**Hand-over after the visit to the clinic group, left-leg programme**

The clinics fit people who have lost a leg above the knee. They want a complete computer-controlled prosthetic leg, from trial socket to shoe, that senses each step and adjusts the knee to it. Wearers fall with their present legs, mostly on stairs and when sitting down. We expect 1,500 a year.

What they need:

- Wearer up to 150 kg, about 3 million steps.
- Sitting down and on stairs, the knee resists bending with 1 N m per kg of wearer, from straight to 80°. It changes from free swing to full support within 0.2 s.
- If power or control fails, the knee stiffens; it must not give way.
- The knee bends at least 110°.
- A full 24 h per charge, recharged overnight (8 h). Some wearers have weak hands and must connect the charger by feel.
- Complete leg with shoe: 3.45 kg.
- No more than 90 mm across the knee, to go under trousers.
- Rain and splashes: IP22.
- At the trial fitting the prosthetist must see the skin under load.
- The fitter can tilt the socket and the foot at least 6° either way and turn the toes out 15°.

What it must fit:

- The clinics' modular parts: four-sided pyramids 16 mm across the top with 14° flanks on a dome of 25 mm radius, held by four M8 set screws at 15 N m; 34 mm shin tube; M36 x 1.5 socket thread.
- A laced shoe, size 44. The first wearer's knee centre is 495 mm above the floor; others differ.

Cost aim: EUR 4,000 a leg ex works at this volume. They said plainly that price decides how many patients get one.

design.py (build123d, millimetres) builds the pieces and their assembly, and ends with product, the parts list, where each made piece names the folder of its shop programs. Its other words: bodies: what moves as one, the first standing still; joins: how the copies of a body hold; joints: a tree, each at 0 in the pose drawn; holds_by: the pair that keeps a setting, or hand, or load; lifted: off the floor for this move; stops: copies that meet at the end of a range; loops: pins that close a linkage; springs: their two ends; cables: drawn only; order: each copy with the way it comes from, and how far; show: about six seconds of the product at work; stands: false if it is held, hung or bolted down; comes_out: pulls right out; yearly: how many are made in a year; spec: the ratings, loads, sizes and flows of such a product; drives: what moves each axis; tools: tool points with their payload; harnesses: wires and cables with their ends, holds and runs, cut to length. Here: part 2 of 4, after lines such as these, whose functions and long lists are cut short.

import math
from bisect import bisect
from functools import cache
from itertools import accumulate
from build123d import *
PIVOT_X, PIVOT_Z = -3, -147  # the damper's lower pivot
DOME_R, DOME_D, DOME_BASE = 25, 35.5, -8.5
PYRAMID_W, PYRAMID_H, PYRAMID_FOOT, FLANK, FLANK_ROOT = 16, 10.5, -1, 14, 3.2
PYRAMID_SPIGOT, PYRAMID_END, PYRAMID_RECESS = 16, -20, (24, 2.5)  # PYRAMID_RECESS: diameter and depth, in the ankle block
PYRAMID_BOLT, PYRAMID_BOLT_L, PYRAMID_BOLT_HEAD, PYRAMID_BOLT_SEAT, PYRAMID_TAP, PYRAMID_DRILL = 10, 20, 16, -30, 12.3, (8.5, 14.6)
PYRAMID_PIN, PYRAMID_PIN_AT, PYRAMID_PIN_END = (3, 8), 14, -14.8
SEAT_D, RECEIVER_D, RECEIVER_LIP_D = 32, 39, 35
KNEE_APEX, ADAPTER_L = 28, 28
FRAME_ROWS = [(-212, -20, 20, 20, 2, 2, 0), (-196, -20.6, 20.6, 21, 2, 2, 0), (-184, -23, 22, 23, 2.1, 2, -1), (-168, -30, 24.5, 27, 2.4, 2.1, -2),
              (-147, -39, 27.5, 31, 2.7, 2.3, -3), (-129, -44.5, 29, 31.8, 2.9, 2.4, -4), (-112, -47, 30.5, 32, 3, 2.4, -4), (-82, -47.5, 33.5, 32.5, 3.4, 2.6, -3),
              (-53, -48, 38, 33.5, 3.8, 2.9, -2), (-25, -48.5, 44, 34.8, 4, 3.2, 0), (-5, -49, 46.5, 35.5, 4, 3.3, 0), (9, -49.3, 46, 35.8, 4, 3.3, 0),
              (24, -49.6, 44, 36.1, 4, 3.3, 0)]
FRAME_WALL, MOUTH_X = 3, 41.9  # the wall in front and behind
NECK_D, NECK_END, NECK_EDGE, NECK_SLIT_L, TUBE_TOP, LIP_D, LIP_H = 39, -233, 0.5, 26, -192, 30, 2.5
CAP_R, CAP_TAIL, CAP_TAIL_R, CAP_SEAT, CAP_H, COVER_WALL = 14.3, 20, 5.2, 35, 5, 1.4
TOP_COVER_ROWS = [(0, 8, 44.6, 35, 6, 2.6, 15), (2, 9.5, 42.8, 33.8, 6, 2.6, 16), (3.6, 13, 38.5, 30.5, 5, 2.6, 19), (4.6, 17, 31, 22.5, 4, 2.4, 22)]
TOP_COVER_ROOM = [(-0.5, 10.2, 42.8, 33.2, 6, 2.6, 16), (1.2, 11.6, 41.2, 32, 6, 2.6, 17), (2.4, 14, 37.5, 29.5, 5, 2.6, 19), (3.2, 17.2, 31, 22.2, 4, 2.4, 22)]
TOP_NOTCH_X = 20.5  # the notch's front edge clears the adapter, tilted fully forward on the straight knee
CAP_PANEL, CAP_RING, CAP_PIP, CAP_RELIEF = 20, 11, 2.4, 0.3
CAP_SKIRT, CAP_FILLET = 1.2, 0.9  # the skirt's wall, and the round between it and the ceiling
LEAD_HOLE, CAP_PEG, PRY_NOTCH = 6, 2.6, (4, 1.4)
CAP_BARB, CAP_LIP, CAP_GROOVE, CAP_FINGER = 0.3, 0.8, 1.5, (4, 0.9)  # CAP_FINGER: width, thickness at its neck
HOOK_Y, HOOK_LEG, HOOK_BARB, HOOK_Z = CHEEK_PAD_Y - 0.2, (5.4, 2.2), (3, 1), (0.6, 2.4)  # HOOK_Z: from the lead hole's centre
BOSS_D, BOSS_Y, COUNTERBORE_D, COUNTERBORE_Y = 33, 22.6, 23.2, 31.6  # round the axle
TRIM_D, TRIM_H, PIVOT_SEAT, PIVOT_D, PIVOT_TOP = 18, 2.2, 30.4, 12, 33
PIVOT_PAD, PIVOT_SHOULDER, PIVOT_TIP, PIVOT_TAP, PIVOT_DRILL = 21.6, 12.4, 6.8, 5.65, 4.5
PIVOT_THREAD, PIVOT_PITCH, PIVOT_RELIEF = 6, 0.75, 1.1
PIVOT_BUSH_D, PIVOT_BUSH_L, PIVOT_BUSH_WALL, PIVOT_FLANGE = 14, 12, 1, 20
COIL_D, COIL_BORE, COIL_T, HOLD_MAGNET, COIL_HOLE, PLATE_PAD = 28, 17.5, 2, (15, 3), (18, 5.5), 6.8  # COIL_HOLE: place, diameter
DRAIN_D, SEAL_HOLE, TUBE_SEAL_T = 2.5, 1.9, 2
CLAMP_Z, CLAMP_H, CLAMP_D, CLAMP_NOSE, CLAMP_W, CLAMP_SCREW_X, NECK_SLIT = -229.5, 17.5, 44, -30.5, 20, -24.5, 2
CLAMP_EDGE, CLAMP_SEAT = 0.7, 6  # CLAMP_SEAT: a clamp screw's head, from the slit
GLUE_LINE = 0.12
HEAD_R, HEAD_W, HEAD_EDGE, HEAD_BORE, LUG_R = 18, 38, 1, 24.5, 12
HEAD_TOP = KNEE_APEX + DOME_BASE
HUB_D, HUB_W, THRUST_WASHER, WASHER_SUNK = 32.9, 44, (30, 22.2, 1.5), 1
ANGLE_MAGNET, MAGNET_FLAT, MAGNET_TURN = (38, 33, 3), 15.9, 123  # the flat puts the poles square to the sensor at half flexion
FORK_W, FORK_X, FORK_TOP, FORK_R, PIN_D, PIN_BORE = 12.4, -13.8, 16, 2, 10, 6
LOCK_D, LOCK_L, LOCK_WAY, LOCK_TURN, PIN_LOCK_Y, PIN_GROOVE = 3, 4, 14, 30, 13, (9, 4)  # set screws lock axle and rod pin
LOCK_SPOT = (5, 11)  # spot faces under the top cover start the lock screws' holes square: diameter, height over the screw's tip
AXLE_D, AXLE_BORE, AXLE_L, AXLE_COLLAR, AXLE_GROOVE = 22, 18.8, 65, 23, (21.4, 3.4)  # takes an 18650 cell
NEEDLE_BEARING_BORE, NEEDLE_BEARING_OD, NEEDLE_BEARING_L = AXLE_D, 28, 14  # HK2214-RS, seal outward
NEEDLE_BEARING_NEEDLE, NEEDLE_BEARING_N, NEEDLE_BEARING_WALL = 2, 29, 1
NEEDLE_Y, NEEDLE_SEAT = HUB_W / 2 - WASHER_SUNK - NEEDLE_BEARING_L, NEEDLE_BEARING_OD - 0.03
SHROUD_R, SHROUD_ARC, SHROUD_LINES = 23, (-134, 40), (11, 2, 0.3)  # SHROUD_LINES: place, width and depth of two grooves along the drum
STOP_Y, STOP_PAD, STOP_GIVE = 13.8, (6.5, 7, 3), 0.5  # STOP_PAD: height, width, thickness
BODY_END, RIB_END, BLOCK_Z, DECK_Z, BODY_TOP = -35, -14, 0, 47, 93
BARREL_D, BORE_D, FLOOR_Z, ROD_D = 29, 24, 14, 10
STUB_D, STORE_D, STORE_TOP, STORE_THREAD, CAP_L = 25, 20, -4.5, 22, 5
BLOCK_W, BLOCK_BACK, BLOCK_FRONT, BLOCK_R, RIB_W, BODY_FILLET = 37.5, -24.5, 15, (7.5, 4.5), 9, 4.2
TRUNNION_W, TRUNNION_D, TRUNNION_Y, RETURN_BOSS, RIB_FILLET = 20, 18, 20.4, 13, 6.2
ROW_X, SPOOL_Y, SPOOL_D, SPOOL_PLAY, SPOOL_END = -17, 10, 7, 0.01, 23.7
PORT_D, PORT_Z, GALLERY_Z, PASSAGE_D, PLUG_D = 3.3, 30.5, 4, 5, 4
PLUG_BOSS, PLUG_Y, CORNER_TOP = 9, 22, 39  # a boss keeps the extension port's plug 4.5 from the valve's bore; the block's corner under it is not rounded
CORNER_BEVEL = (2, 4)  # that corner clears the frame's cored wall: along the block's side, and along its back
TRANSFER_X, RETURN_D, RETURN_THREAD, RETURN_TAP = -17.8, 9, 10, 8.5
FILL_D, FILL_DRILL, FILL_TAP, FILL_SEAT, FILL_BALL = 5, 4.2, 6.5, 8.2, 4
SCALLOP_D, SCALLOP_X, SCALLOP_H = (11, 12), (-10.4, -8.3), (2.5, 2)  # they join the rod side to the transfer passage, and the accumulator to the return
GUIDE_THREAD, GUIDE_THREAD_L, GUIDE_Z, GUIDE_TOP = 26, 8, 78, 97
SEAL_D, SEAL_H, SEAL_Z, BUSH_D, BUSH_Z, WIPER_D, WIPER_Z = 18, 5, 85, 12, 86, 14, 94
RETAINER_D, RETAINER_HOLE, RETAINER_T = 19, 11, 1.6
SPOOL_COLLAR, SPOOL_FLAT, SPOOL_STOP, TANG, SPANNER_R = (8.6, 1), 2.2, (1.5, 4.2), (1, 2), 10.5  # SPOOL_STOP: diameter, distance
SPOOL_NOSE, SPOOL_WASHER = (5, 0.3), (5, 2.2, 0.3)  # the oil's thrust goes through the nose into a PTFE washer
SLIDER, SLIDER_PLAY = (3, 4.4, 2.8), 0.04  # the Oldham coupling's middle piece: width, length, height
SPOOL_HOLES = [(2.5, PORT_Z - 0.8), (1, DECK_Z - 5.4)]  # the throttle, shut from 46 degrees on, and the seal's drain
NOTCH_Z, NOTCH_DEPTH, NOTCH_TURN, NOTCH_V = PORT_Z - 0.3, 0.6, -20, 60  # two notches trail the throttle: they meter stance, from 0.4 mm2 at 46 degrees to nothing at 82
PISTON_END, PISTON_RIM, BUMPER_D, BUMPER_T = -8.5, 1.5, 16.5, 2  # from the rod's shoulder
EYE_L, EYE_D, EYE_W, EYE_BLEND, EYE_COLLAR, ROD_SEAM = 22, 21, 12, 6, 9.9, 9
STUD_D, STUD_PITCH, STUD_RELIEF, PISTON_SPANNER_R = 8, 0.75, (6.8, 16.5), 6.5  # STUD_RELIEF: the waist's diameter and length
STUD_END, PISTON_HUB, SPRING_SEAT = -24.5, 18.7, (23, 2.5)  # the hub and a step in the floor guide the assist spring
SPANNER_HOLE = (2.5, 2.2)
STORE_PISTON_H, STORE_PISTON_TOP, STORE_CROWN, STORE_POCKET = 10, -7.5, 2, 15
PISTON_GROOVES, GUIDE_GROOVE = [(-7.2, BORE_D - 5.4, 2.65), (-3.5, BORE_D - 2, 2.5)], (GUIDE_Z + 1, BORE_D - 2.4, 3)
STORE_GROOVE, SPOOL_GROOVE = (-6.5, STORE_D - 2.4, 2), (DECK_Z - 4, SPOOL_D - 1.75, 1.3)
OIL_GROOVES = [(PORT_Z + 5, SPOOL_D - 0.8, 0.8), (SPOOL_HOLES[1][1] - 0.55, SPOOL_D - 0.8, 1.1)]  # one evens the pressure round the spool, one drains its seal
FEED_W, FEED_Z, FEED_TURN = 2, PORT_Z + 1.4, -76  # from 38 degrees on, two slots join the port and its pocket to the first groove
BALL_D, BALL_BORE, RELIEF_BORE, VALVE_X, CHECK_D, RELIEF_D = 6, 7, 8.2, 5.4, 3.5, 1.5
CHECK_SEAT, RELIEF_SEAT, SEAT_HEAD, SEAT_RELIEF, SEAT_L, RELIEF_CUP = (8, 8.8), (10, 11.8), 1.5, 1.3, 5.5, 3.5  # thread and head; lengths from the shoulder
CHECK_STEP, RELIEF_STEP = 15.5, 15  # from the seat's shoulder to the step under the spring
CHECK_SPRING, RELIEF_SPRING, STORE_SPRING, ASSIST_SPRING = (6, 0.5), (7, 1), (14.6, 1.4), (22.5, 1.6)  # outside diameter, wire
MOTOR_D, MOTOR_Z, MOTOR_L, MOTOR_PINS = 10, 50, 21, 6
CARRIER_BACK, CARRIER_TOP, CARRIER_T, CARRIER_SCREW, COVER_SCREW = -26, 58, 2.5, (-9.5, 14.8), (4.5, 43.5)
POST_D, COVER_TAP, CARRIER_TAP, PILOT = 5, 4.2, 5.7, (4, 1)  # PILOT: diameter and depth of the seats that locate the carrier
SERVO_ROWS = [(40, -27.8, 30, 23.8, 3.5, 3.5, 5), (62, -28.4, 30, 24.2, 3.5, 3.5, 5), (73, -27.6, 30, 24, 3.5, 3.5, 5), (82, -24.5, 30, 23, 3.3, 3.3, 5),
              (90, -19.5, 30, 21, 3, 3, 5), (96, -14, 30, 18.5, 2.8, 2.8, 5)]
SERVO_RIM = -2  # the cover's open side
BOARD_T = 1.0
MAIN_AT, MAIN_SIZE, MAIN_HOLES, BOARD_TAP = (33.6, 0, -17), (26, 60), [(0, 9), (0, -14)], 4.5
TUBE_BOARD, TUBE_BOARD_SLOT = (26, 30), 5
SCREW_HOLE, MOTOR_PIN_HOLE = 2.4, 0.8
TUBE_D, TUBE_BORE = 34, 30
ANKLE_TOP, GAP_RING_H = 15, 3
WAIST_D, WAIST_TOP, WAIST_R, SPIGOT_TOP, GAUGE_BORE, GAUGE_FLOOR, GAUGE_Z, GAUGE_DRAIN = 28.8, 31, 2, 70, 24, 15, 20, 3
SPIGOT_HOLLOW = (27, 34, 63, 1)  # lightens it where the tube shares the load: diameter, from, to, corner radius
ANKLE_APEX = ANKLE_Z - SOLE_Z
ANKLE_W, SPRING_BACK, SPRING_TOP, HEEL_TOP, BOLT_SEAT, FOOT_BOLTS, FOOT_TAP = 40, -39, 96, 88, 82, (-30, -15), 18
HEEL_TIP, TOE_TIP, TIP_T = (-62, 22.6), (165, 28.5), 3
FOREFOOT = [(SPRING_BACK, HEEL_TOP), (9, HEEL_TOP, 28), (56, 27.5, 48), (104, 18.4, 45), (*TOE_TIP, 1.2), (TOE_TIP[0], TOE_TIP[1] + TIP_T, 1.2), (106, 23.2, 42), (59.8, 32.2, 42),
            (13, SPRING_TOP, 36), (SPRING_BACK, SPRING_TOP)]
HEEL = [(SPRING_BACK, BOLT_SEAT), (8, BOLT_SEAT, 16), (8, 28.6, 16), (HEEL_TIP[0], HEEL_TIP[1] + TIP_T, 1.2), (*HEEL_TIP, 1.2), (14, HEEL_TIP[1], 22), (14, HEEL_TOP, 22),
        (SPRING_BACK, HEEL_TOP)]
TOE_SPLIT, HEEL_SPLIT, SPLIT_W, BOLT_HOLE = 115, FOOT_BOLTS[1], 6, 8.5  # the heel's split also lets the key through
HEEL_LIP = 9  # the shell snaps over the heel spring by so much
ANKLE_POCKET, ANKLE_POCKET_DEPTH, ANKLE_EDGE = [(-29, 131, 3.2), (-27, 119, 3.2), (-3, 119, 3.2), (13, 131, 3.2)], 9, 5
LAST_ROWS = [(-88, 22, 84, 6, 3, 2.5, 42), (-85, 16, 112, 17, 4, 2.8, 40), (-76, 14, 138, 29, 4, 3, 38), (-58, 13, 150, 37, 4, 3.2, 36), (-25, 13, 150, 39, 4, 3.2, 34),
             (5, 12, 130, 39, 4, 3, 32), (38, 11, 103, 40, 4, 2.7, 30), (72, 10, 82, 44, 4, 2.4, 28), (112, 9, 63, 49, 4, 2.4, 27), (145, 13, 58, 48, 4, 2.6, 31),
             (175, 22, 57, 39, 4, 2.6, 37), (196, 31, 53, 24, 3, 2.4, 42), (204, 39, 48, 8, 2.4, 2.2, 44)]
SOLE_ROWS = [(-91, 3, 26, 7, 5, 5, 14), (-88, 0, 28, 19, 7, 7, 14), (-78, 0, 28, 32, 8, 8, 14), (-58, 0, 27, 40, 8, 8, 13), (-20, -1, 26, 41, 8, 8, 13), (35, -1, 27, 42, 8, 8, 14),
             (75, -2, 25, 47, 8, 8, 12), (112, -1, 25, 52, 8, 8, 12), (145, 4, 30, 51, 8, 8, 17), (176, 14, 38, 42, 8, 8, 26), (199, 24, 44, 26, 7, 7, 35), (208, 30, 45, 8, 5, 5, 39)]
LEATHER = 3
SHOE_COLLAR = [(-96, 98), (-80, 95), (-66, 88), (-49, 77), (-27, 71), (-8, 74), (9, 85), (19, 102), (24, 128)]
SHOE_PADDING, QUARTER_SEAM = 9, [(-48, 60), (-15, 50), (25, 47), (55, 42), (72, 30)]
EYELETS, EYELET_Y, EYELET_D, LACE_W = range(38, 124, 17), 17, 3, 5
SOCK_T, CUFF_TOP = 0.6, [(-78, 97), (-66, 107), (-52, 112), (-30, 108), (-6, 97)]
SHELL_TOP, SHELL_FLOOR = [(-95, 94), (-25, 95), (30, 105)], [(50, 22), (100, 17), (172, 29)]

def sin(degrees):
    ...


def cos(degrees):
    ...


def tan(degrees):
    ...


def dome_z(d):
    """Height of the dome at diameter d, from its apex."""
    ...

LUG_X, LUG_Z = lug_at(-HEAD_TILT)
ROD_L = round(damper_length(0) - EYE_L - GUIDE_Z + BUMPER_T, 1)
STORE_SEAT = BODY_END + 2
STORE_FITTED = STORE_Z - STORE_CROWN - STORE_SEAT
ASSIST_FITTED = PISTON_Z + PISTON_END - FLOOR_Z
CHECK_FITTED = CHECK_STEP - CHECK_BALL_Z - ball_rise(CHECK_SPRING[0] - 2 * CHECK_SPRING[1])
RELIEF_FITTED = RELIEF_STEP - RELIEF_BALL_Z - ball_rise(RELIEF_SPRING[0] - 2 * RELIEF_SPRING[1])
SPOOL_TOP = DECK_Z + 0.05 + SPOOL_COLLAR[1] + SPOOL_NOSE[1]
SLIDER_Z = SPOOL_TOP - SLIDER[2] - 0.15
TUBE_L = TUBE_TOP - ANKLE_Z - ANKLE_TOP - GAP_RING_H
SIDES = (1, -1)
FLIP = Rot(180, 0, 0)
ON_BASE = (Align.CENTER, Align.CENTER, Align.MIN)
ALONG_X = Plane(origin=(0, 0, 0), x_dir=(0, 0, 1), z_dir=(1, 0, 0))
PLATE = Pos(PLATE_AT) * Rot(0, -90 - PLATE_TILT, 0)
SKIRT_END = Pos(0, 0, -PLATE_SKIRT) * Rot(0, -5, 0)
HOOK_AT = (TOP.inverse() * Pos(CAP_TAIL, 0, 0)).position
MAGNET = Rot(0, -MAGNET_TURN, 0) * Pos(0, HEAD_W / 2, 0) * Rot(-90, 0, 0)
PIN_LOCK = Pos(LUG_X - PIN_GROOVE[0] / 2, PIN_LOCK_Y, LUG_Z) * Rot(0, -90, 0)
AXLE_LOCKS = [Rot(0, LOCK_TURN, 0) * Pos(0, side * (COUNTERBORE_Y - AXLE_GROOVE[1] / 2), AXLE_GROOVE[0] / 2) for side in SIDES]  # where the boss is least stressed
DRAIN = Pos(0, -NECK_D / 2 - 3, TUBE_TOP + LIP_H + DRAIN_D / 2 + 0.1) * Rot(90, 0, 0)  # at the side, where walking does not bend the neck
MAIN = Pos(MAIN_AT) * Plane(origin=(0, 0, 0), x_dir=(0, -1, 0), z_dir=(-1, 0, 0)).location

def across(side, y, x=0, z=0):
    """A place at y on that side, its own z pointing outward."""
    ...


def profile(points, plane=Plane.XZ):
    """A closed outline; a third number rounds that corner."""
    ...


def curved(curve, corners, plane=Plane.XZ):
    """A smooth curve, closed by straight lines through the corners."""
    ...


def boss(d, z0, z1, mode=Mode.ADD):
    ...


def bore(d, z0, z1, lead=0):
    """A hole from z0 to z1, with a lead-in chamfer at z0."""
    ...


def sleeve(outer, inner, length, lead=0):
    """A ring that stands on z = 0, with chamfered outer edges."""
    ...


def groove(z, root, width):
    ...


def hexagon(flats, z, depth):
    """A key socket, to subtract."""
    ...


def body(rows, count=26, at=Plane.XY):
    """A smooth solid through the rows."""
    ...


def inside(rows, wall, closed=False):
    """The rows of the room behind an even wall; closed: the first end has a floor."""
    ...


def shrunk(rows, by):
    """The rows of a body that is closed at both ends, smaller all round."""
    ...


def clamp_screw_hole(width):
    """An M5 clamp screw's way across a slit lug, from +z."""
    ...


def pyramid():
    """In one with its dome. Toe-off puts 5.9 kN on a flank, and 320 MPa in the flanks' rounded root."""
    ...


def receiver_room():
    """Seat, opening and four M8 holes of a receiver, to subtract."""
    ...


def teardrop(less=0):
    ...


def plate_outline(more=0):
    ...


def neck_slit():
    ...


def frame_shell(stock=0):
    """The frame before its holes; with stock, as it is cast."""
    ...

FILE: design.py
def make_frame():
    """Aged to T6, it yields at 185 MPa. Toe-off gives 55 MPa of tension at the pivot bores and 70 at the axle; the relief valve's 9.3 kN gives 115 at most."""
    with BuildPart() as frame:
        add(frame_shell())
        add(neck_slit(), mode=Mode.SUBTRACT)
        with Locations(*[across(side, 0) for side in SIDES]):
            bore(COUNTERBORE_D, CAP_SEAT, COUNTERBORE_Y, lead=0.3)
            bore(AXLE_D + 0.03, COUNTERBORE_Y, BOSS_Y, lead=0.3)
            bore(COUNTERBORE_D + 2 * CAP_BARB + 0.2, CAP_SEAT - CAP_LIP, CAP_SEAT - CAP_LIP - CAP_GROOVE)
            with Locations((CAP_TAIL, 0)):
                bore(LEAD_HOLE, CAP_SEAT, BOSS_Y, lead=0.5)
        with Locations(*[across(side, 0, PIVOT_X, PIVOT_Z) for side in SIDES]):
            bore(PIVOT_FLANGE + 1.4, PIVOT_PAD, PIVOT_PAD - 2)
            bore(PIVOT_BUSH_D, PIVOT_PAD, PIVOT_SEAT)  # H7
        with Locations(PLATE):  # seats for coil and magnet, and the leads' way in
            bore(COIL_D + 3, 0, -COVER_WALL - COIL_T - 0.1)
            bore(HOLD_MAGNET[0] + 0.25, 0, -COVER_WALL - HOLD_MAGNET[1] - 0.1)
            with Locations((COIL_HOLE[0], 0)):
                bore(COIL_HOLE[1], 0, -9)
        with Locations(*AXLE_LOCKS):
            bore(LOCK_D, -1, LOCK_L + 3)
            bore(LOCK_D + 0.2, LOCK_L + 3, LOCK_WAY)
            bore(*LOCK_SPOT, LOCK_WAY)
        with Locations(DRAIN):
            bore(DRAIN_D, 1, -6)
        with Locations(*[MAIN * Pos(at) for at in MAIN_HOLES]):
            bore(2, 0, -BOARD_TAP)
            bore(1.6, 0, -BOARD_TAP - 0.7)
    return frame.part


def cap_form(wall=0):
    with BuildPart() as form:
        extrude(teardrop(wall), CAP_H - wall)
        fillet(form.edges().group_by(Axis.Z)[-1], 2.4 - wall)
    return form.part


def cap_finger():
    """A spring finger whose barb snaps into the groove of the frame's counterbore: lead-in 25 degrees, catch 45"""
    r, (width, thick), ceiling = COUNTERBORE_D / 2, CAP_FINGER, CAP_H - COVER_WALL
    neck, tip, end = r - 0.05, r + CAP_BARB, 0.05 - CAP_LIP - CAP_GROOVE
    with BuildPart() as finger:
        revolve(profile([(neck - thick, end), (tip - tan(25), end), (tip, end + 1), (tip, -CAP_LIP - CAP_BARB), (neck, 0.05 - CAP_LIP), (neck, -0.35), (tip, 0),
                         (tip + 0.05, ceiling), (neck - thick - 0.08, ceiling)]), Axis.Z)
        Box(width, 2 * r, 2 * CAP_H, align=(Align.CENTER, Align.MIN, Align.CENTER), mode=Mode.INTERSECT)
    return finger.part


def make_side_cap():
    """A peg keys it in the frame's lead hole, and a notch under its tail takes a fingernail"""
    ceiling, peg, finger = CAP_H - COVER_WALL, CAP_TAIL + (LEAD_HOLE - CAP_PEG) / 2 - 0.15, cap_finger()
    with BuildPart() as cap:
        add(cap_form())
        extrude(teardrop(CAP_SKIRT), ceiling, taper=1, mode=Mode.SUBTRACT)
        fillet(cap.faces().filter_by(Axis.Z).sort_by(Axis.Z)[1].edges(), CAP_FILLET)
        add([finger, finger.mirror(Plane.XZ)])
        with Locations((peg, 0, -1.5)):
            Cone(CAP_PEG / 2 - 0.05, CAP_PEG / 2 + 0.05, ceiling + 1.5, align=ON_BASE)
        with Locations((CAP_TAIL + CAP_TAIL_R, 0, 0)):
            Box(4, PRY_NOTCH[0], PRY_NOTCH[1], align=ON_BASE, mode=Mode.SUBTRACT)
        with BuildSketch(Plane.XY.offset(CAP_H)):  # the eight-sided panel, notched at four sides
            RegularPolygon(CAP_PANEL / 2, 8, major_radius=False, rotation=22.5)
            with PolarLocations(CAP_PANEL / 2 + 1.8, 4, 45):
                Circle(3, mode=Mode.SUBTRACT)
            Circle(CAP_RING / 2, mode=Mode.SUBTRACT)
            Circle(CAP_PIP / 2)
        extrude(amount=-CAP_RELIEF, mode=Mode.SUBTRACT)
    return cap.part


def top_cover_form(hollow=False):
    return body(TOP_COVER_ROOM if hollow else TOP_COVER_ROWS, 8)


def top_cover_notch():
    with BuildPart() as notch:
        with BuildSketch(Plane.XY.offset(-2)):
            RectangleRounded(2 * TOP_NOTCH_X, HEAD_W + 4, 3)
        extrude(amount=10)
    return notch.part


def top_cover_hook():
    """A leg whose barb snaps into the frame's lead hole, and is pushed back through it"""
    (width, thick), (barb, proud), (tip, catch) = HOOK_LEG, HOOK_BARB, (HOOK_AT.Z + z for z in HOOK_Z)
    root, skirt = TOP_COVER_ROOM[-1][0] + 0.3, TOP_COVER_ROOM[0][3] + 0.2
    with BuildPart() as hook:
        with BuildSketch(Plane.XY.offset(root)):
            with Locations((HOOK_AT.X - 0.3, HOOK_Y - thick / 2 + 0.1)):
                Rectangle(width, thick)
        extrude(amount=tip - root, taper=0.6)
        side = Plane.YZ.offset(HOOK_AT.X)
        extrude(profile([(HOOK_Y - 0.5, tip), (HOOK_Y, tip), (HOOK_Y + proud, catch - 0.3), (HOOK_Y + proud, catch), (HOOK_Y - 0.5, catch)], side), barb / 2, both=True)
        extrude(profile([(HOOK_Y - 0.5, 0), (skirt, 0), (skirt - 1, 2), (skirt - 4, root - 0.5), (HOOK_Y - 0.5, root)], side), barb / 2, both=True)
    return hook.part


def make_top_cover():
    hook = top_cover_hook()
    with BuildPart() as cover:
        add(top_cover_form())
        add(top_cover_form(hollow=True), mode=Mode.SUBTRACT)
        add(top_cover_notch(), mode=Mode.SUBTRACT)
        add([hook, hook.mirror(Plane.XZ)])
        extrude(profile([(MOUTH_X - 1.2, -1.5), (MOUTH_X, -1.5), (MOUTH_X + 0.1, 0), (MOUTH_X + 1, 0), (MOUTH_X - 1.3, 2)]), 3, both=True)  # locates the front
    return cover.part


def charging_cover_form(wall=0):
    with BuildPart() as form:
        extrude(Pos(0, 0, -16) * plate_outline(0.3 - wall), 16 - wall, taper=1)
        fillet(form.edges().group_by(Axis.Z)[-1], 1.8 - wall)
    return form.part


def calf():
    """The frame's outside and a line of glue, seen from the charging plate."""
    return Pos(0, 0, GLUE_LINE) * PLATE.inverse() * body(FRAME_ROWS)


def make_charging_cover():
    with BuildPart() as cover:
        add(charging_cover_form())
        add(charging_cover_form(COVER_WALL), mode=Mode.SUBTRACT)
        add(calf(), mode=Mode.SUBTRACT)
        split(bisect_by=Plane(SKIRT_END))  # blunts the skirt's edge
        add(Pos(0, 0, -COVER_WALL - 1) * sleeve(COIL_BORE - 0.2, HOLD_MAGNET[0] + 0.2, 1))  # locates magnet and coil
    return cover.part


def make_tube_clamp():
    with BuildPart() as clamp:
        with BuildSketch() as plan:
            Circle(CLAMP_D / 2)
            with Locations((CLAMP_NOSE / 2, 0)):
                RectangleRounded(-CLAMP_NOSE, CLAMP_W, 1.2)
            fillet(plan.vertices().filter_by(lambda v: abs(math.hypot(v.X, v.Y) - CLAMP_D / 2) < 0.01 and v.X < -1), 3.2)
        extrude(amount=CLAMP_H)
        chamfer(clamp.faces().filter_by(Axis.Z).edges(), CLAMP_EDGE)
        bore(NECK_D + 0.04, CLAMP_H, 0, lead=0.4)
        with Locations(across(1, 0, CLAMP_SCREW_X, CLAMP_H / 2)):
            Box(14, 2 * CLAMP_H, NECK_SLIT, mode=Mode.SUBTRACT)
            clamp_screw_hole(CLAMP_W)
            bore(9, CLAMP_SEAT, CLAMP_W)
    return clamp.part


def fork_room():
    """The room for the rod's eye."""
    with BuildPart() as room:
        with BuildSketch(Plane.YZ.offset(FORK_X)):
            with Locations((0, FORK_TOP - 25)):
                RectangleRounded(FORK_W, 50, 4)
        extrude(amount=-30)
        fillet(room.faces().sort_by(Axis.X)[-1].edges(), FORK_R)
    return room.part


def head_outline(top):
    cove = HEAD_TOP - (LUG_Z - 1 + LUG_R)
    with BuildSketch(Plane.XZ) as side:
        Circle(HEAD_R)
        Rectangle(2 * HEAD_R, top, align=(Align.CENTER, Align.MIN))
        with Locations((LUG_X / 2, LUG_Z - 1)):
            SlotCenterToCenter(-LUG_X, 2 * LUG_R)
        fillet(side.vertices().sort_by_distance((-HEAD_R, LUG_Z - 1 - LUG_R, 0))[0], 4.2)
        with Locations((-HEAD_R - cove, HEAD_TOP)):
            Rectangle(cove, cove, align=(Align.MIN, Align.MAX))
            Circle(cove, mode=Mode.SUBTRACT)
    return side.sketch


def knee_head_blank():
    with BuildPart() as head:
        extrude(head_outline(KNEE_APEX + PYRAMID_H + 1), HEAD_W / 2, both=True)
        chamfer(head.edges().filter_by(lambda e: abs(e.center().Y) > 1), HEAD_EDGE)
        add(fork_room(), mode=Mode.SUBTRACT)
        with Locations(*[across(side, 0) for side in SIDES]):
            boss(HUB_D, HEAD_W / 2, HUB_W / 2)
            bore(THRUST_WASHER[0] + 0.1, HUB_W / 2, HUB_W / 2 - WASHER_SUNK)
            bore(NEEDLE_SEAT, HUB_W / 2 - WASHER_SUNK, NEEDLE_Y, lead=0.3)
            bore(HEAD_BORE, 0, NEEDLE_Y)
        with Locations(MAGNET * Pos(MAGNET_FLAT - 0.05, 0)):
            Box(2, HUB_D, ANGLE_MAGNET[2], align=(Align.MIN, Align.CENTER, Align.MIN), mode=Mode.SUBTRACT)
        with Locations(*[across(side, 0, LUG_X, LUG_Z) for side in SIDES]):
            bore(PIN_D, HEAD_W / 2, 0, lead=0.4)
        with Locations(PIN_LOCK):
            bore(LOCK_D, 0, LUG_R)
    return head.part


def make_knee_head():
    with BuildPart() as head:
        add(knee_head_blank())
        split(bisect_by=Plane.XY.offset(HEAD_TOP), keep=Keep.BOTTOM)
        add(Pos(0, 0, KNEE_APEX) * pyramid())
    return head.part


def make_shroud():
    """Drum in front of and under the head, on ribs; its z is the knee axis."""
    start, end = SHROUD_ARC
    with BuildPart() as shroud:
        r, half = SHROUD_R, HEAD_W / 2 - 1
        at, width, depth = SHROUD_LINES
        lines = [(r - depth * (k == 0), side * at + k * width / 2) for side in SIDES for k in (1, 0, -1)]
        channel = [(HEAD_R + 0.05, half), (r, half - 0.3, 2), *lines, (r, 0.3 - half, 2), (HEAD_R + 0.05, -half), (HEAD_R + 0.05, 1.3 - half),
                   (r - COVER_WALL, 1.6 - half, 0.6), (r - COVER_WALL, half - 1.6, 0.6), (HEAD_R + 0.05, half - 1.3)]
        revolve(Rot(0, 0, start) * profile(channel), Axis.Z, end - start)
        Box(HEAD_R + 0.05, 30, 60, align=(Align.MIN, Align.MIN, Align.CENTER), mode=Mode.SUBTRACT)
        with Locations((HEAD_R + 0.05, 12, 0)):
            Box(COVER_WALL, HEAD_TOP - 12, 2 * half - 5, align=(Align.MIN, Align.MIN, Align.CENTER))
    return shroud.part


def servo_cover_form(wall=0):
    rows = inside(SERVO_ROWS, wall) if wall else SERVO_ROWS
    return body([(rows[0][0] - bool(wall), *rows[0][1:]), *rows[1:]], 12)


def servo_cover_cuts():
    """Notch for barrel and filling boss, and the screws' seats."""
    with BuildPart() as cuts:
        with BuildSketch(Plane.XY.offset(80)):
            SlotCenterPoint((20, 0), (0, 0), BARREL_D + 0.4)
            SlotCenterPoint((0, 0), (TRANSFER_X, 0), RIB_W + 0.4)
        extrude(amount=20)
        with Locations(*[Pos(CARRIER_BACK, side * COVER_SCREW[0], COVER_SCREW[1]) * Rot(0, -90, 0) for side in SIDES]):
            boss(SCREW_HOLE, 0, 6)
            boss(4.6, COVER_WALL, 6)
    return cuts.part


def servo_cover_pad():
    return Solid.make_box(1.2, 15, 5.5, Plane((CARRIER_BACK - 1.2, -7.5, COVER_SCREW[1] - 2.75)))


def make_servo_cover():
    with BuildPart() as cover:
        add(servo_cover_form())
        add(servo_cover_form(COVER_WALL), mode=Mode.SUBTRACT)
        split(bisect_by=Plane.YZ.offset(SERVO_RIM), keep=Keep.BOTTOM)
        add(servo_cover_pad())
        add(servo_cover_cuts(), mode=Mode.SUBTRACT)
    return cover.part


# Sensor tube

def make_tube():
    return sleeve(TUBE_D, TUBE_BORE, TUBE_L, lead=0.5)


def make_tube_receiver():
    """All load passes the gauged waist, whose lower end is rounded: 145 MPa at toe-off. The floor drains into the pyramid's room"""
    lip, r, spigot, hole = dome_z(SEAT_D), RECEIVER_D / 2, TUBE_BORE / 2 - 0.05, GAUGE_BORE / 2
    hollow, low, high, corner = SPIGOT_HOLLOW
    with BuildPart() as receiver:
        revolve(profile([(0, lip), (RECEIVER_LIP_D / 2, lip), (r, 3), (r, 8), (r - 1, 11), (r - 1, ANKLE_TOP), (WAIST_D / 2, ANKLE_TOP, WAIST_R), (WAIST_D / 2, WAIST_TOP - 2),
                         (spigot, WAIST_TOP), (spigot, SPIGOT_TOP - 0.6), (spigot - 0.6, SPIGOT_TOP), (hole + 0.5, SPIGOT_TOP), (hole, SPIGOT_TOP - 0.5),
                         (hole, GAUGE_FLOOR, WAIST_R), (0, GAUGE_FLOOR)]), Axis.Z)
        add(receiver_room(), mode=Mode.SUBTRACT)
        revolve(profile([(0, low), (hollow / 2, low, corner), (hollow / 2, high, corner), (0, high)]), Axis.Z, mode=Mode.SUBTRACT)
        bore(GAUGE_DRAIN, GAUGE_FLOOR, 0)
        with Locations((0, 0, SPIGOT_TOP)):
            Box(TUBE_D, BOARD_T + 0.2, 2 * TUBE_BOARD_SLOT, mode=Mode.SUBTRACT)
    return receiver.part


def make_tube_seal():
    """Plugs the frame over the tube, so that rain leaves by the drain"""
    return sleeve(LIP_D + 0.5, SEAL_HOLE, TUBE_SEAL_T)


def make_gap_ring():
    return sleeve(RECEIVER_D - 1.5, TUBE_BORE + 1, GAP_RING_H)


# Foot and shoe

def ankle_block_blank():
    top, stub = ANKLE_APEX + DOME_BASE, ANKLE_APEX - 3
    with BuildPart() as block:
        extrude(profile([(SPRING_BACK + 2, SPRING_TOP), (0, SPRING_TOP), (2, 112, 10), (13, 120, 10), (19, 130, 6), (19, stub), (-19, stub), (-19, top, 4.2), (-39, top, 14)]),
                ANKLE_W / 2, both=True)
        fillet(block.edges().filter_by(lambda e: abs(e.center().Y) > 1), ANKLE_EDGE)
        for side in SIDES:
            extrude(Pos(0, side * ANKLE_W / 2) * profile(ANKLE_POCKET), ANKLE_POCKET_DEPTH, both=True, mode=Mode.SUBTRACT)
        with Locations(*[(x, 0, SPRING_TOP) for x in FOOT_BOLTS]):
            bore(8, 0, FOOT_TAP)
            bore(6.8, 0, FOOT_TAP + 3)
    return block.part


def make_ankle_block():
    with BuildPart() as block:
        add(ankle_block_blank())
        split(bisect_by=Plane.XY.offset(ANKLE_APEX + DOME_BASE), keep=Keep.BOTTOM)
        with Locations((0, 0, ANKLE_APEX)):  # for the pyramid's spigot, bolt and pin
            bore(PYRAMID_RECESS[0], DOME_BASE, DOME_BASE - PYRAMID_RECESS[1])
            bore(PYRAMID_SPIGOT, DOME_BASE, PYRAMID_END - 0.5)
            bore(PYRAMID_BOLT + 0.5, DOME_BASE, PYRAMID_BOLT_SEAT)
            bore(PYRAMID_BOLT_HEAD + 0.5, PYRAMID_BOLT_SEAT, SPRING_TOP - ANKLE_APEX)
            with Locations((PYRAMID_PIN_AT, 0)):
                bore(PYRAMID_PIN[0] - 0.02, DOME_BASE, PYRAMID_PIN_END - 0.3)
                bore(PYRAMID_PIN[0] - 0.2, DOME_BASE, PYRAMID_PIN_END - 1.3)
    return block.part


def foot_spring(side, split_from, tip):
    with BuildPart() as spring:
        extrude(profile(side), ANKLE_W, both=True)
        extrude(shell_plan(SOCK_T), SPRING_TOP, mode=Mode.INTERSECT)
        with Locations(*[(x, 0) for x in FOOT_BOLTS]):
            bore(BOLT_HOLE, BOLT_SEAT - 1, SPRING_TOP)
        with BuildSketch():
            SlotCenterPoint((tip[0], 0), (split_from, 0), SPLIT_W)
        extrude(amount=SPRING_TOP / 2, mode=Mode.SUBTRACT)
    return spring.part


def make_forefoot_spring():
    return foot_spring(FOREFOOT, TOE_SPLIT, TOE_TIP)


def make_heel_spring():
    return foot_spring(HEEL, HEEL_SPLIT, HEEL_TIP)


@cache
def last(less=0):
    return body(shrunk(LAST_ROWS, less), 40, ALONG_X)


def shell_plan(e):
    half = [(HEEL_TIP[0] - SOCK_T + e, ANKLE_W / 2 + SOCK_T - e, 10 - e), (TOE_TIP[0] + SOCK_T - e, ANKLE_W / 2 + SOCK_T - e, 10 - e)]
    return profile([*[(x, -y, *r) for x, y, *r in half], *half[::-1]], Plane.XY)


def shell_room(less=0):
    """The hollow for springs and sock: a snug pocket for the toe, and a lip over the heel"""
    e, back, lip, toe = less, HEEL_TIP[0] - 2, HEEL_TIP[1] + TIP_T + SOCK_T, TOE_TIP[1] + TIP_T + SOCK_T
    with BuildPart() as room:
        extrude(profile([(back, 22 + e), *[(x, z + e) for x, z in SHELL_FLOOR], (SHELL_FLOOR[-1][0], toe + 1 - e), (125, toe - 5.6 - e), (100, 28 - e), (72, 44 - e),
                         (26, 86 - e), (14 - e, 99), (14 - e, 110), (back, 110), (back, 55), (HEEL_TIP[0] + HEEL_LIP + e, lip + 5), (HEEL_TIP[0] + HEEL_LIP + e, lip + 0.45 - e),
                         (back, lip - e)]), 40, both=True)
        extrude(shell_plan(e), 120, mode=Mode.INTERSECT)
    return room.part


def above_shell():
    with BuildPart() as above:
        extrude(profile([*SHELL_TOP, (SHELL_TOP[-1][0], 170), (SHELL_TOP[0][0], 170)]), 50, both=True)
    return above.part


def shell_form():
    return last(LEATHER + 0.1) - above_shell()


def sole_side():
    """All that lies under the hollow's floor, in the side view."""
    return profile([(-90, SHELL_FLOOR[0][1]), *SHELL_FLOOR, (190, SHELL_FLOOR[-1][1] + 3), (190, 0), (-90, 0)])

def sole_zone():
    """The rebate under the hollow, through which the core leaves."""
    with BuildPart() as zone:
        extrude(sole_side(), 40, both=True)
        extrude(shell_plan(-2), 50, mode=Mode.INTERSECT)
    return zone.part


def make_foot_shell():
    with BuildPart() as shell:
        add(shell_form())
        add([shell_room(), sole_zone()], mode=Mode.SUBTRACT)
    return shell.part


def make_shell_sole():
    with BuildPart() as sole:
        add(shell_form())
        add(sole_zone(), mode=Mode.INTERSECT)
    return sole.part


def gathers(z, grow, depth):
    """A gathered round of the sock's cuff."""
    points = [(-27 + (40 + r) * math.copysign(abs(cos(a)) ** 0.55, cos(a)), (23 + r) * math.copysign(abs(sin(a)) ** 0.55, sin(a)), z)
              for k in range(48) for a, r in [(7.5 * k + 3.75, grow + depth * (k % 2))]]
    return Wire([Edge.make_spline([Vector(p) for p in points], periodic=True, parameters=list(range(49)))])


def make_sock():
    with BuildPart() as sock:
        add(shell_room())
        add(shell_room(SOCK_T), mode=Mode.SUBTRACT)
        add(above_shell(), mode=Mode.SUBTRACT)
    return sock.part


def cuff_form(less=0):
    with BuildPart() as form:
        add(Solid.make_loft([gathers(93, 1 - less, 1), gathers(104, 3 - less, 3), gathers(118, -less, 2)]))
        with BuildSketch(Plane.XY.offset(90)):
            with Locations((-10, 0)):
                RectangleRounded(64 + 2 * less, ANKLE_W + 2 + 2 * less, 3 + less)
        extrude(amount=40, mode=Mode.SUBTRACT)
        extrude(Pos(0, 0, -less) * curved(CUFF_TOP, [(CUFF_TOP[-1][0], 90), (CUFF_TOP[0][0], 90)]), 40, both=True, mode=Mode.INTERSECT)
    return form.part


def make_sock_cuff():
    """The sock's spare length, gathered and tucked in round the ankle."""
    with BuildPart() as cuff:
        add(cuff_form())
        add(cuff_form(SOCK_T), mode=Mode.SUBTRACT)
        add(above_shell(), mode=Mode.INTERSECT)
    return cuff.part


def seam(points, width):
    """A band along a curve in the side view."""
    with BuildSketch(Plane.XZ) as band:
        with BuildLine():
            Spline(*points)
        trace(line_width=width)
    return band.sketch


def make_shoe_sole():
    with BuildPart() as stitching:  # the channel round the rand
        extrude(seam([(-95, 22), *[(x, top - 6) for x, _, top, *_ in SOLE_ROWS[3:-2]], (212, 42)], 1.5), 60, both=True)
        add(body(shrunk(SOLE_ROWS, 0.8), 24, ALONG_X), mode=Mode.SUBTRACT)
    with BuildPart() as sole:
        add(body(SOLE_ROWS, 40, ALONG_X))
        add(stitching.part, mode=Mode.SUBTRACT)
        add(last(), mode=Mode.SUBTRACT)
    return sole.part


def make_shoe_upper():
    with BuildPart() as panels:  # heel counter, facings, the quarters' front edge and the padded collar
        extrude(profile([(-95, 31), (-48, 31), (-60, 62, 20), (-72, 110), (-95, 110)]), 60, both=True)
        extrude(profile([(12, 92), (32, 78, 30), (70, 62, 60), (112, 52), (124, 33), (142, 35), (138, 70), (20, 135)]), 60, both=True)
        extrude(seam(SHOE_COLLAR[:-1], 2 * SHOE_PADDING), 60, both=True)
        add(last(-1), mode=Mode.INTERSECT)
    with BuildPart() as throat:  # the tongue shows between the facings, and a seam crosses each quarter
        extrude(seam(QUARTER_SEAM, 1.2), 60, both=True)
        with BuildSketch(Plane.XY.offset(50)):
            SlotCenterPoint((60, 0), (120, 0), 20)
        extrude(amount=90)
        add(last(1.5), mode=Mode.SUBTRACT)
    with BuildPart() as upper:
        add(last())
        add(panels.part)
        add(throat.part, mode=Mode.SUBTRACT)
        add(last(LEATHER), mode=Mode.SUBTRACT)
        extrude(curved(SHOE_COLLAR, [(24, 170), (-96, 170)]), 60, both=True, mode=Mode.SUBTRACT)
        with Locations(*[(x, side * EYELET_Y) for x in EYELETS for side in SIDES]):
            bore(EYELET_D, 45, 125)
    return upper.part


def make_shoe_lace():
    pitch = EYELETS.step
    with BuildPart() as lace:
        with BuildSketch(Plane.XY.offset(45)):
            for side in SIDES:
                with Locations(*[(x + pitch / 2, 0) for x in EYELETS[:-1]]):
                    Rectangle(math.hypot(pitch, 2 * EYELET_Y), LACE_W, rotation=side * math.degrees(math.atan2(2 * EYELET_Y, pitch)))
            with Locations(*[(x, side * EYELET_Y) for x in EYELETS for side in SIDES]):
                Circle(LACE_W / 2 + 1)
                Circle(EYELET_D / 2, mode=Mode.SUBTRACT)
        extrude(amount=80)
        add(last(-3), mode=Mode.INTERSECT)
        add(last(-1), mode=Mode.SUBTRACT)
    return lace.part



def make_axle(d=AXLE_D):
    """Pushed in up to its collar; the lock screws sit in its two grooves."""
    root, width = AXLE_GROOVE
    with BuildPart() as axle:
        add(Pos(0, 0, -AXLE_L / 2) * sleeve(d, 0, AXLE_L, lead=(d - root) / 2))
        boss(AXLE_COLLAR, COUNTERBORE_Y, AXLE_L / 2)
        for z in (-COUNTERBORE_Y, COUNTERBORE_Y - width):
            groove(z, root, width)
        bore(AXLE_BORE, -AXLE_L, AXLE_L)
    return axle.part


def make_angle_magnet():
    outer, inner, thick = ANGLE_MAGNET
    with BuildPart() as magnet:
        boss(outer, 0, thick)
        with BuildSketch():
            Circle(inner / 2)
            split(bisect_by=Plane.YZ.offset(MAGNET_FLAT), keep=Keep.BOTTOM)
        extrude(amount=thick, mode=Mode.SUBTRACT)
    return magnet.part


def make_needle_bearing_cup():
    with BuildPart() as cup:
        Cylinder(NEEDLE_BEARING_OD / 2, NEEDLE_BEARING_L)
        fillet(cup.edges().filter_by(GeomType.CIRCLE), 0.8 * NEEDLE_BEARING_WALL)  # drawn and rolled over
        Cylinder(NEEDLE_BEARING_OD / 2 - NEEDLE_BEARING_WALL, NEEDLE_BEARING_L - 2 * NEEDLE_BEARING_WALL, mode=Mode.SUBTRACT)
        Cylinder(NEEDLE_BEARING_BORE / 2 + 0.2 * NEEDLE_BEARING_NEEDLE, NEEDLE_BEARING_L, mode=Mode.SUBTRACT)  # the lips keep the cage in
    return Pos(0, 0, NEEDLE_BEARING_L / 2) * cup.part


def make_needle_bearing_needles():
    middle, room = (NEEDLE_BEARING_BORE + NEEDLE_BEARING_NEEDLE) / 2, NEEDLE_BEARING_L - 2 * NEEDLE_BEARING_WALL
    with BuildPart() as needles:
        Cylinder(middle + 0.25 * NEEDLE_BEARING_NEEDLE, room - 0.2)  # the cage
        Cylinder(middle - 0.2 * NEEDLE_BEARING_NEEDLE, room, mode=Mode.SUBTRACT)
        with PolarLocations(middle, NEEDLE_BEARING_N):
            Cylinder(NEEDLE_BEARING_NEEDLE / 2 - 0.01, room - 0.4 * NEEDLE_BEARING_NEEDLE - 0.6)
    return Pos(0, 0, NEEDLE_BEARING_L / 2) * needles.part


def make_rod_pin(d=PIN_D - 0.03):
    (root, width), length = PIN_GROOVE, HEAD_W - 1
    with BuildPart() as pin:
        add(sleeve(d, PIN_BORE, length, lead=(d - root) / 2))
        groove(length / 2 + PIN_LOCK_Y - width / 2, root, width)
    return pin.part


def make_pivot_screw(d=PIVOT_D - 0.02):
    """A shoulder screw. Its journal sits 8 mm deep in the trunnion, so the thread only clamps."""
    r, neck = PIVOT_THREAD / 2, PIVOT_SHOULDER - PIVOT_RELIEF
    with BuildPart() as screw:
        revolve(profile([(0, PIVOT_TIP), (r - 0.55, PIVOT_TIP), (r, PIVOT_TIP + 0.55), (r, neck), (r - 0.55, neck), (r - 0.55, PIVOT_SHOULDER), (0, PIVOT_SHOULDER)]), Axis.Z)
        add(Pos(0, 0, PIVOT_SHOULDER) * sleeve(d, 0, PIVOT_TOP - PIVOT_SHOULDER, lead=(d - PIVOT_D) / 2 + 0.25))
        add(hexagon(4, PIVOT_TOP, -3.5), mode=Mode.SUBTRACT)
        bore(4, PIVOT_TOP, PIVOT_TOP - 4.5)
    return screw.part


def make_trim_ring():
    r, hole = TRIM_D / 2, PIVOT_BUSH_D / 2 + 0.1
    with BuildPart() as ring:
        revolve(profile([(hole + 0.05, 0), (r, 0), (r - 0.05, TRIM_H, 0.8), (hole, TRIM_H)]), Axis.Z)
    return ring.part


def make_pivot_bush():
    with BuildPart() as bush:
        boss(PIVOT_BUSH_D, PIVOT_BUSH_WALL - PIVOT_BUSH_L, PIVOT_BUSH_WALL)
        chamfer(bush.edges().filter_by(GeomType.CIRCLE).sort_by(Axis.Z)[0], 0.6, 0.6 * tan(20), reference=bush.faces().filter_by(GeomType.CYLINDER)[0])
        boss(PIVOT_FLANGE, 0, PIVOT_BUSH_WALL)
        bore(PIVOT_D, -PIVOT_BUSH_L, PIVOT_BUSH_L)
        fillet(bush.edges().filter_by(GeomType.CIRCLE).group_by(Axis.Z)[-1].sort_by(SortBy.RADIUS)[0], 0.9 * PIVOT_BUSH_WALL)  # the bend
        with Locations((0, -PIVOT_FLANGE / 2, 0)):
            Box(0.1 + 0.008 * PIVOT_BUSH_D, PIVOT_FLANGE, 3 * PIVOT_BUSH_L, mode=Mode.SUBTRACT)  # the joint
    return bush.part


def make_flexion_stop():
    """Lies in the corner under the frame's cradle, and softens the lug's knock."""
    with BuildPart() as stop:
        with BuildSketch():
            RectangleRounded(*STOP_PAD[:2], 0.6)
        extrude(amount=STOP_PAD[2])
    return stop.part



def barrel_plan():
    with BuildSketch() as plan:
        Circle(BARREL_D / 2)
        SlotCenterPoint((TRANSFER_X / 2, 0), (TRANSFER_X, 0), RIB_W)
        fillet(plan.vertices().filter_by(lambda v: abs(math.hypot(v.X, v.Y) - BARREL_D / 2) < 0.01 and v.X < -1), BODY_FILLET)
    return plan.sketch


# Cross drillings: mouth and depth. Flexion port, extension port and return gallery; each port leaves a pocket opposite, which balances its spool
DRILLINGS = [(Pos(BLOCK_FRONT, -SPOOL_Y, PORT_Z) * Rot(0, 90, 0), BLOCK_FRONT - ROW_X + 4.5), (across(1, PLUG_Y, ROW_X, PORT_Z), PLUG_Y),
             (across(1, BLOCK_W / 2, ROW_X, GALLERY_Z), BLOCK_W / 2 + SPOOL_Y)]
# The ball seats' shoulders; z points the way that the oil may pass
CHECKS, RELIEF = [Pos(TRANSFER_X, 0, GALLERY_Z + 4), Pos(-VALVE_X, 0, STORE_TOP + SEAT_HEAD)], Pos(VALVE_X, 0, FLOOR_Z - SEAT_HEAD) * FLIP
SPOOLS = [(ROW_X, -SPOOL_Y), (ROW_X, SPOOL_Y)]
COVER_SCREWS = [Pos(BLOCK_BACK, side * COVER_SCREW[0], COVER_SCREW[1]) * Rot(0, -90, 0) for side in SIDES]
CARRIER_SCREWS = [Pos(CARRIER_SCREW[0], side * CARRIER_SCREW[1], DECK_Z) for side in SIDES]


def seat_hole(seat):
    """Counterbore and thread for a ball seat, whose shoulder is the origin."""
    thread, head = seat
    bore(head + 0.2, -SEAT_HEAD, 0)
    bore(thread, 0, SEAT_L + 1.5)
    bore(thread - 1, 0, SEAT_L + 3)


def make_cylinder():
    half, (back, front) = BLOCK_W / 2, BLOCK_R
    with BuildPart() as cylinder:
        extrude(Pos(0, 0, DECK_Z) * barrel_plan(), BODY_TOP - DECK_Z)
        extrude(profile([(BLOCK_BACK, -half, back), (BLOCK_FRONT, -half, front), (BLOCK_FRONT, half, front), (BLOCK_BACK, half, back)], Plane.XY.offset(BLOCK_Z)), DECK_Z - BLOCK_Z)
        bevel = [(BLOCK_BACK + CORNER_BEVEL[0], half), (BLOCK_BACK, half - CORNER_BEVEL[1])]
        extrude(profile([(BLOCK_BACK, 0), (0, 0), (0, half), *bevel], Plane.XY.offset(BLOCK_Z)), CORNER_TOP - BLOCK_Z)
        with Locations(across(1, 0, ROW_X, PORT_Z)):
            boss(PLUG_BOSS, half, PLUG_Y)
        with BuildSketch(Plane.XY.offset(RIB_END)) as ribs:
            Rectangle(TRUNNION_W, BLOCK_W)
            SlotCenterPoint((TRANSFER_X / 2, 0), (TRANSFER_X, 0), RETURN_BOSS)
            fillet(ribs.vertices().filter_by(lambda v: TRANSFER_X + 1 < v.X < 0 and abs(v.Y) < half - 1), RIB_FILLET)
            Circle(STUB_D / 2)
            fillet(ribs.vertices().filter_by(lambda v: v.X > 0 and 1 < abs(v.Y) < half - 1), RIB_FILLET)
        extrude(amount=BLOCK_Z - RIB_END)
        boss(STUB_D, BODY_END, RIB_END)
        with Locations(*[across(side, 0) for side in SIDES]):
            boss(TRUNNION_D, half, TRUNNION_Y)
            bore(PIVOT_D, TRUNNION_Y, PIVOT_SHOULDER, lead=0.3)
            bore(PIVOT_THREAD, TRUNNION_Y, PIVOT_TAP)
            bore(PIVOT_THREAD - PIVOT_PITCH, TRUNNION_Y, PIVOT_DRILL)
        # main bore and accumulator
        bore(BORE_D, GUIDE_Z + 5, FLOOR_Z + SPRING_SEAT[1], lead=0.3)
        bore(SPRING_SEAT[0], GUIDE_Z, FLOOR_Z)
        bore(GUIDE_THREAD - 1, BODY_TOP, GUIDE_Z + 5)
        bore(GUIDE_THREAD, BODY_TOP, BODY_TOP - GUIDE_THREAD_L)
        bore(STORE_D, BODY_END + CAP_L + 3, STORE_TOP, lead=0.3)
        bore(STORE_THREAD - 1, BODY_END, BODY_END + CAP_L + 3)
        bore(STORE_THREAD, BODY_END, BODY_END + CAP_L + 1)
        # return and transfer passage; a ball under a screw shuts the filling port at its top
        with Locations((TRANSFER_X, 0)):
            bore(RETURN_THREAD, RIB_END, RIB_END + RETURN_TAP)
            bore(RETURN_D, RIB_END, CHECKS[0].position.Z)
            bore(PASSAGE_D, RIB_END, GUIDE_Z + 1)
            with Locations((0, 0, GUIDE_Z + 1)):
                Cone(PASSAGE_D / 2, 0, PASSAGE_D / 2 * tan(31), align=ON_BASE, mode=Mode.SUBTRACT)
            bore(PORT_D, BODY_TOP, GUIDE_Z)
            bore(FILL_DRILL, BODY_TOP, BODY_TOP - FILL_SEAT)
            bore(FILL_D, BODY_TOP, BODY_TOP - FILL_TAP)
        for d, x, height, z in zip(SCALLOP_D, SCALLOP_X, SCALLOP_H, (GUIDE_Z, STORE_TOP)):
            with Locations((x, 0, z)):
                bore(d, 0, -height)
        # ball valves
        with Locations(*CHECKS):
            seat_hole(CHECK_SEAT)
            bore(BALL_BORE, 0, CHECK_STEP)
        with Locations(RELIEF):
            seat_hole(RELIEF_SEAT)
            bore(RELIEF_BORE, 0, RELIEF_STEP)
        with Locations(*[(side * VALVE_X, 0) for side in SIDES]):
            bore(PASSAGE_D, STORE_TOP, FLOOR_Z)
        # rotary valves and their drillings
        with Locations(*SPOOLS):
            bore(SPOOL_D, DECK_Z, SPOOL_END - 2, lead=0.3)
            bore(SPOOL_D - 0.2, DECK_Z, SPOOL_END - 4)
            bore(PASSAGE_D, DECK_Z, GALLERY_Z - 1)
        for mouth, depth in DRILLINGS:
            with Locations(mouth):
                bore(PORT_D, 0, -depth)
                bore(PLUG_D, 0, -PLUG_D)
        for places, depth in ((COVER_SCREWS, COVER_TAP), (CARRIER_SCREWS, CARRIER_TAP)):
            with Locations(*places):
                bore(2, 0, -depth)
                bore(1.6, 0, -depth - 0.7)
        with Locations(*CARRIER_SCREWS):
            bore(PILOT[0], 0, -PILOT[1])
    return cylinder.part


def rod_blank(d=ROD_D - 0.04):
    """Stud, rod, neck and ball, turned in one; the stud's waist and the neck are rounded against fatigue."""
    r, stud, (waist, length), eye = d / 2, STUD_D / 2, STUD_RELIEF, ROD_L + EYE_L
    seam, collar = ROD_SEAM / 2, EYE_COLLAR / 2
    with BuildPart() as blank:
        with BuildSketch(Plane.XZ) as half:
            add(profile([(0, STUD_END), (stud - 0.55, STUD_END), (stud, STUD_END + 0.55), (stud, -length), (waist / 2, 1.2 - length, 1), (waist / 2, 0, 0.6), (r, 0),
                         (r, ROD_L - 3 * (r - seam)), (seam, ROD_L, 0.4), (collar, ROD_L + 0.4), (collar, ROD_L + 2), (3.3, ROD_L + 6, 8), (5.2, eye - 8), (0, eye - 8)], Plane.XY))
            with Locations((0, eye)):
                Circle(EYE_D / 2)
            split(bisect_by=Plane.YZ)
            fillet(half.vertices().sort_by_distance((5, eye - 9, 0))[0], EYE_BLEND)
        revolve(axis=Axis.Z)
    return blank.part


def make_piston_rod():
    """Toe-off pulls it with 7.6 kN against the extension stop: 400 MPa in the eye. The eye's flats hold the rod while the piston is tightened."""
    with BuildPart() as rod:
        add(rod_blank())
        with Locations(*[across(side, EYE_W / 2, 0, ROD_L + EYE_L) for side in SIDES]):
            bore(2 * EYE_D, 0, EYE_D)
            bore(BUSH_D, 0, -EYE_W, lead=0.3)
    return rod.part


def make_piston():
    """Its thread lies at the hub's far end, so that 16 N m stretches the stud's long waist with 13 kN, and the rod's shoulder stays down at toe-off."""
    r = (BORE_D - 0.2) / 2
    with BuildPart() as piston:
        add(Pos(0, 0, PISTON_END) * sleeve(2 * r, STUD_D, PISTON_RIM - PISTON_END, lead=0.3))
        add(Pos(0, 0, STUD_END) * sleeve(PISTON_HUB, STUD_D, -STUD_END, lead=1))
        bore(STUD_D + 0.1, 0, 0.5 - STUD_RELIEF[1])
        bore(RETAINER_D, PISTON_RIM, 0)  # the rim meets the guide once the bumper is squeezed by a quarter
        for sizes in PISTON_GROOVES:  # glide ring on its O-ring, and wear ring
            groove(*sizes)
        with Locations(*[(0, side * PISTON_SPANNER_R, STUD_END) for side in SIDES]):
            bore(SPANNER_HOLE[0], 0, SPANNER_HOLE[1])
    return piston.part


def make_rod_guide():
    r, thread, start = (BORE_D - 0.1) / 2, GUIDE_THREAD / 2, BODY_TOP - GUIDE_THREAD_L + 1.5
    with BuildPart() as guide:
        revolve(profile([(0, GUIDE_Z), (r - 0.3, GUIDE_Z), (r, GUIDE_Z + 0.3), (r, start), (thread - 0.7, start), (thread, start + 0.7), (thread, BODY_TOP - 2), (thread - 0.8, BODY_TOP - 2),
                         (thread - 0.8, BODY_TOP), (thread + 0.8, BODY_TOP), (thread + 0.8, GUIDE_TOP - 0.8), (thread, GUIDE_TOP), (0, GUIDE_TOP)]), Axis.Z)
        groove(*GUIDE_GROOVE)
        bore(RETAINER_D, GUIDE_Z, GUIDE_Z + RETAINER_T, lead=0.2)
        bore(SEAL_D, GUIDE_Z + RETAINER_T, SEAL_Z, lead=0.2)
        bore(ROD_D + 0.3, GUIDE_Z, GUIDE_TOP)
        bore(BUSH_D, WIPER_Z, BUSH_Z, lead=0.3)
        bore(WIPER_D, GUIDE_TOP, WIPER_Z, lead=0.3)
        with Locations(*[(0, side * SPANNER_R) for side in SIDES]):
            bore(SPANNER_HOLE[0], GUIDE_TOP, GUIDE_TOP - SPANNER_HOLE[1])
    return guide.part


def make_seal_retainer():
    """Shuts the rod seal in, and takes the bumper."""
    with BuildPart() as ring:
        boss(RETAINER_D + 0.07, 0, RETAINER_T)  # press fit
        chamfer(ring.edges().sort_by(Axis.Z)[-1], 0.2)
        bore(RETAINER_HOLE, 0, RETAINER_T)
    return ring.part


def make_rod_seal():
    r, w, h = ROD_D / 2 - 0.4, (SEAL_D - ROD_D) / 2 + 0.8, SEAL_H  # its lips stand 0.4 into rod and groove
    with BuildPart() as seal:
        revolve(profile([(r + f * w, g * h) for f, g in [(0.5, 0.55), (0.3, 1), (0.12, 1), (0, 0.82), (0.1, 0.4), (0.12, 0), (0.88, 0), (0.9, 0.4), (1, 0.82), (0.88, 1), (0.7, 1)]]), Axis.Z)
    return seal.part


def make_accumulator_piston():
    with BuildPart() as piston:
        add(Pos(0, 0, -STORE_PISTON_H) * sleeve(STORE_D - 0.2, 0, STORE_PISTON_H, lead=0.4))
        groove(*STORE_GROOVE)
        bore(STORE_POCKET, -STORE_PISTON_H, -STORE_CROWN)
    return piston.part


def make_accumulator_cap():
    with BuildPart() as cap:
        add(sleeve(STORE_THREAD, 0, CAP_L, lead=0.7))
        bore(STORE_POCKET, CAP_L, STORE_SEAT - BODY_END)
        add(hexagon(5, 0, CAP_L), mode=Mode.SUBTRACT)  # also the vent
    return cap.part


def ball_seat(sizes, hole, cup=0):
    """Screwed home against its head, which sets the spring's preload. The ball sits on its top, or in a cup there."""
    r, head = sizes[0] / 2, sizes[1] / 2
    with BuildPart() as seat:
        revolve(profile([(hole / 2, -SEAT_HEAD), (head, -SEAT_HEAD), (head, 0), (r - 0.7, 0), (r - 0.7, SEAT_RELIEF), (r, SEAT_RELIEF), (r, SEAT_L - 0.7), (r - 0.7, SEAT_L),
                         (hole / 2, SEAT_L)]), Axis.Z)
        if cup:
            bore(BALL_BORE, SEAT_L, SEAT_L - cup)
        with Locations((0, 0, -SEAT_HEAD)):
            Box(2 * head, 1, 2, mode=Mode.SUBTRACT)
    return seat.part


def make_check_seat():
    return ball_seat(CHECK_SEAT, CHECK_D)


def make_relief_seat():
    return ball_seat(RELIEF_SEAT, RELIEF_D, RELIEF_CUP)


def coil(spring, length):
    return sleeve(spring[0], spring[0] - 2 * spring[1], length)


def make_check_spring():
    return coil(CHECK_SPRING, CHECK_FITTED)


def make_relief_spring():
    return coil(RELIEF_SPRING, RELIEF_FITTED)


def make_accumulator_spring():
    """With the rod right in it has 5 mm left, which is 1.6 ml, or 80 K of the oil's warming."""
    return coil(STORE_SPRING, STORE_FITTED)


def make_assist_spring():
    """Under the piston; it brings the shin to its stop after a short step."""
    return coil(ASSIST_SPRING, ASSIST_FITTED)


def make_valve_spool():
    """Paired with its honed bore to 0.008 to 0.012 of play. Shut, lands of 4.5 mm along it and 2.5 round it let the knee sink 0.2 degrees a second under 50 N m."""
    r, (collar, thick), (nose, rise) = (SPOOL_D - SPOOL_PLAY) / 2, SPOOL_COLLAR, SPOOL_NOSE
    top, root, flank = SPOOL_TOP - rise, SPOOL_D / 2 - NOTCH_DEPTH, tan(NOTCH_V / 2)
    with BuildPart() as spool:
        revolve(profile([(0, SPOOL_END), (r - 0.4, SPOOL_END), (r, SPOOL_END + 0.4), (r, top - thick), (collar / 2, top - thick), (collar / 2, top), (nose / 2, top),
                         (nose / 2, SPOOL_TOP), (0, SPOOL_TOP)]), Axis.Z)
        for sizes in (SPOOL_GROOVE, *OIL_GROOVES):
            groove(*sizes)
        bore(4, SPOOL_END, SPOOL_GROOVE[0] - 0.7)
        for d, z in SPOOL_HOLES:
            with Locations(Pos(0, 0, z) * Rot(0, 90, 0)):
                bore(d, -SPOOL_D, SPOOL_D)
        for turn in (NOTCH_TURN, NOTCH_TURN + 180):
            extrude(Pos(0, 0, NOTCH_Z) * Rot(0, 0, turn) * profile([(root, 0), (root + 1, -flank), (root + 1, flank)]), SPOOL_D, both=True, mode=Mode.SUBTRACT)
        with Locations((0, SPOOL_FLAT + collar / 2, DECK_Z - 0.2)):  # meets the carrier's stop at both ends of the turn
            Box(collar, collar, 2 * thick, align=ON_BASE, mode=Mode.SUBTRACT)
        z, root, width = OIL_GROOVES[0]
        for turn in (FEED_TURN, FEED_TURN + 180):
            with BuildSketch(Plane.YZ.rotated((0, 0, turn)).offset(root / 2)):
                SlotCenterPoint((0, (FEED_Z + z) / 2), (0, FEED_Z), FEED_W)
            extrude(amount=width, mode=Mode.SUBTRACT)
        with Locations((0, 0, SLIDER_Z)):
            Box(SLIDER[0], collar, 2 * SLIDER[2], align=ON_BASE, mode=Mode.SUBTRACT)
    return spool.part


def make_coupling_slider():
    """It slides along the spool's slot, and the motor's tang slides across it: their axes may stand 0.45 apart at any angle."""
    width, length, height = SLIDER
    with BuildPart() as slider:
        Box(width - SLIDER_PLAY, length, height, align=ON_BASE)
        with Locations((0, 0, height)):
            Box(width, TANG[0], 2 * TANG[1], mode=Mode.SUBTRACT)
    return slider.part


def make_valve_motor():
    with BuildPart() as motor:
        add(sleeve(MOTOR_D, 0, MOTOR_L, lead=0.3))
        add(Pos(0, 0, 9) * sleeve(MOTOR_D, MOTOR_D - 0.5, 0.4), mode=Mode.SUBTRACT)  # gearhead below, motor above
        bore(2.04, 0, 3)
        with GridLocations(MOTOR_PINS, 0, 2, 1):
            boss(0.6, MOTOR_L, MOTOR_L + 1.6)
    return motor.part


def make_motor_shaft():
    end = DECK_Z + SPOOL_COLLAR[1] - TANG[1] + 0.3 - MOTOR_Z
    with BuildPart() as shaft:
        boss(2, end, 2.95)
        with Locations(*[(0, side * (TANG[0] / 2 + 0.48), end) for side in SIDES]):
            Box(3, 1, TANG[1] + 0.2, align=ON_BASE, mode=Mode.SUBTRACT)
    return shaft.part
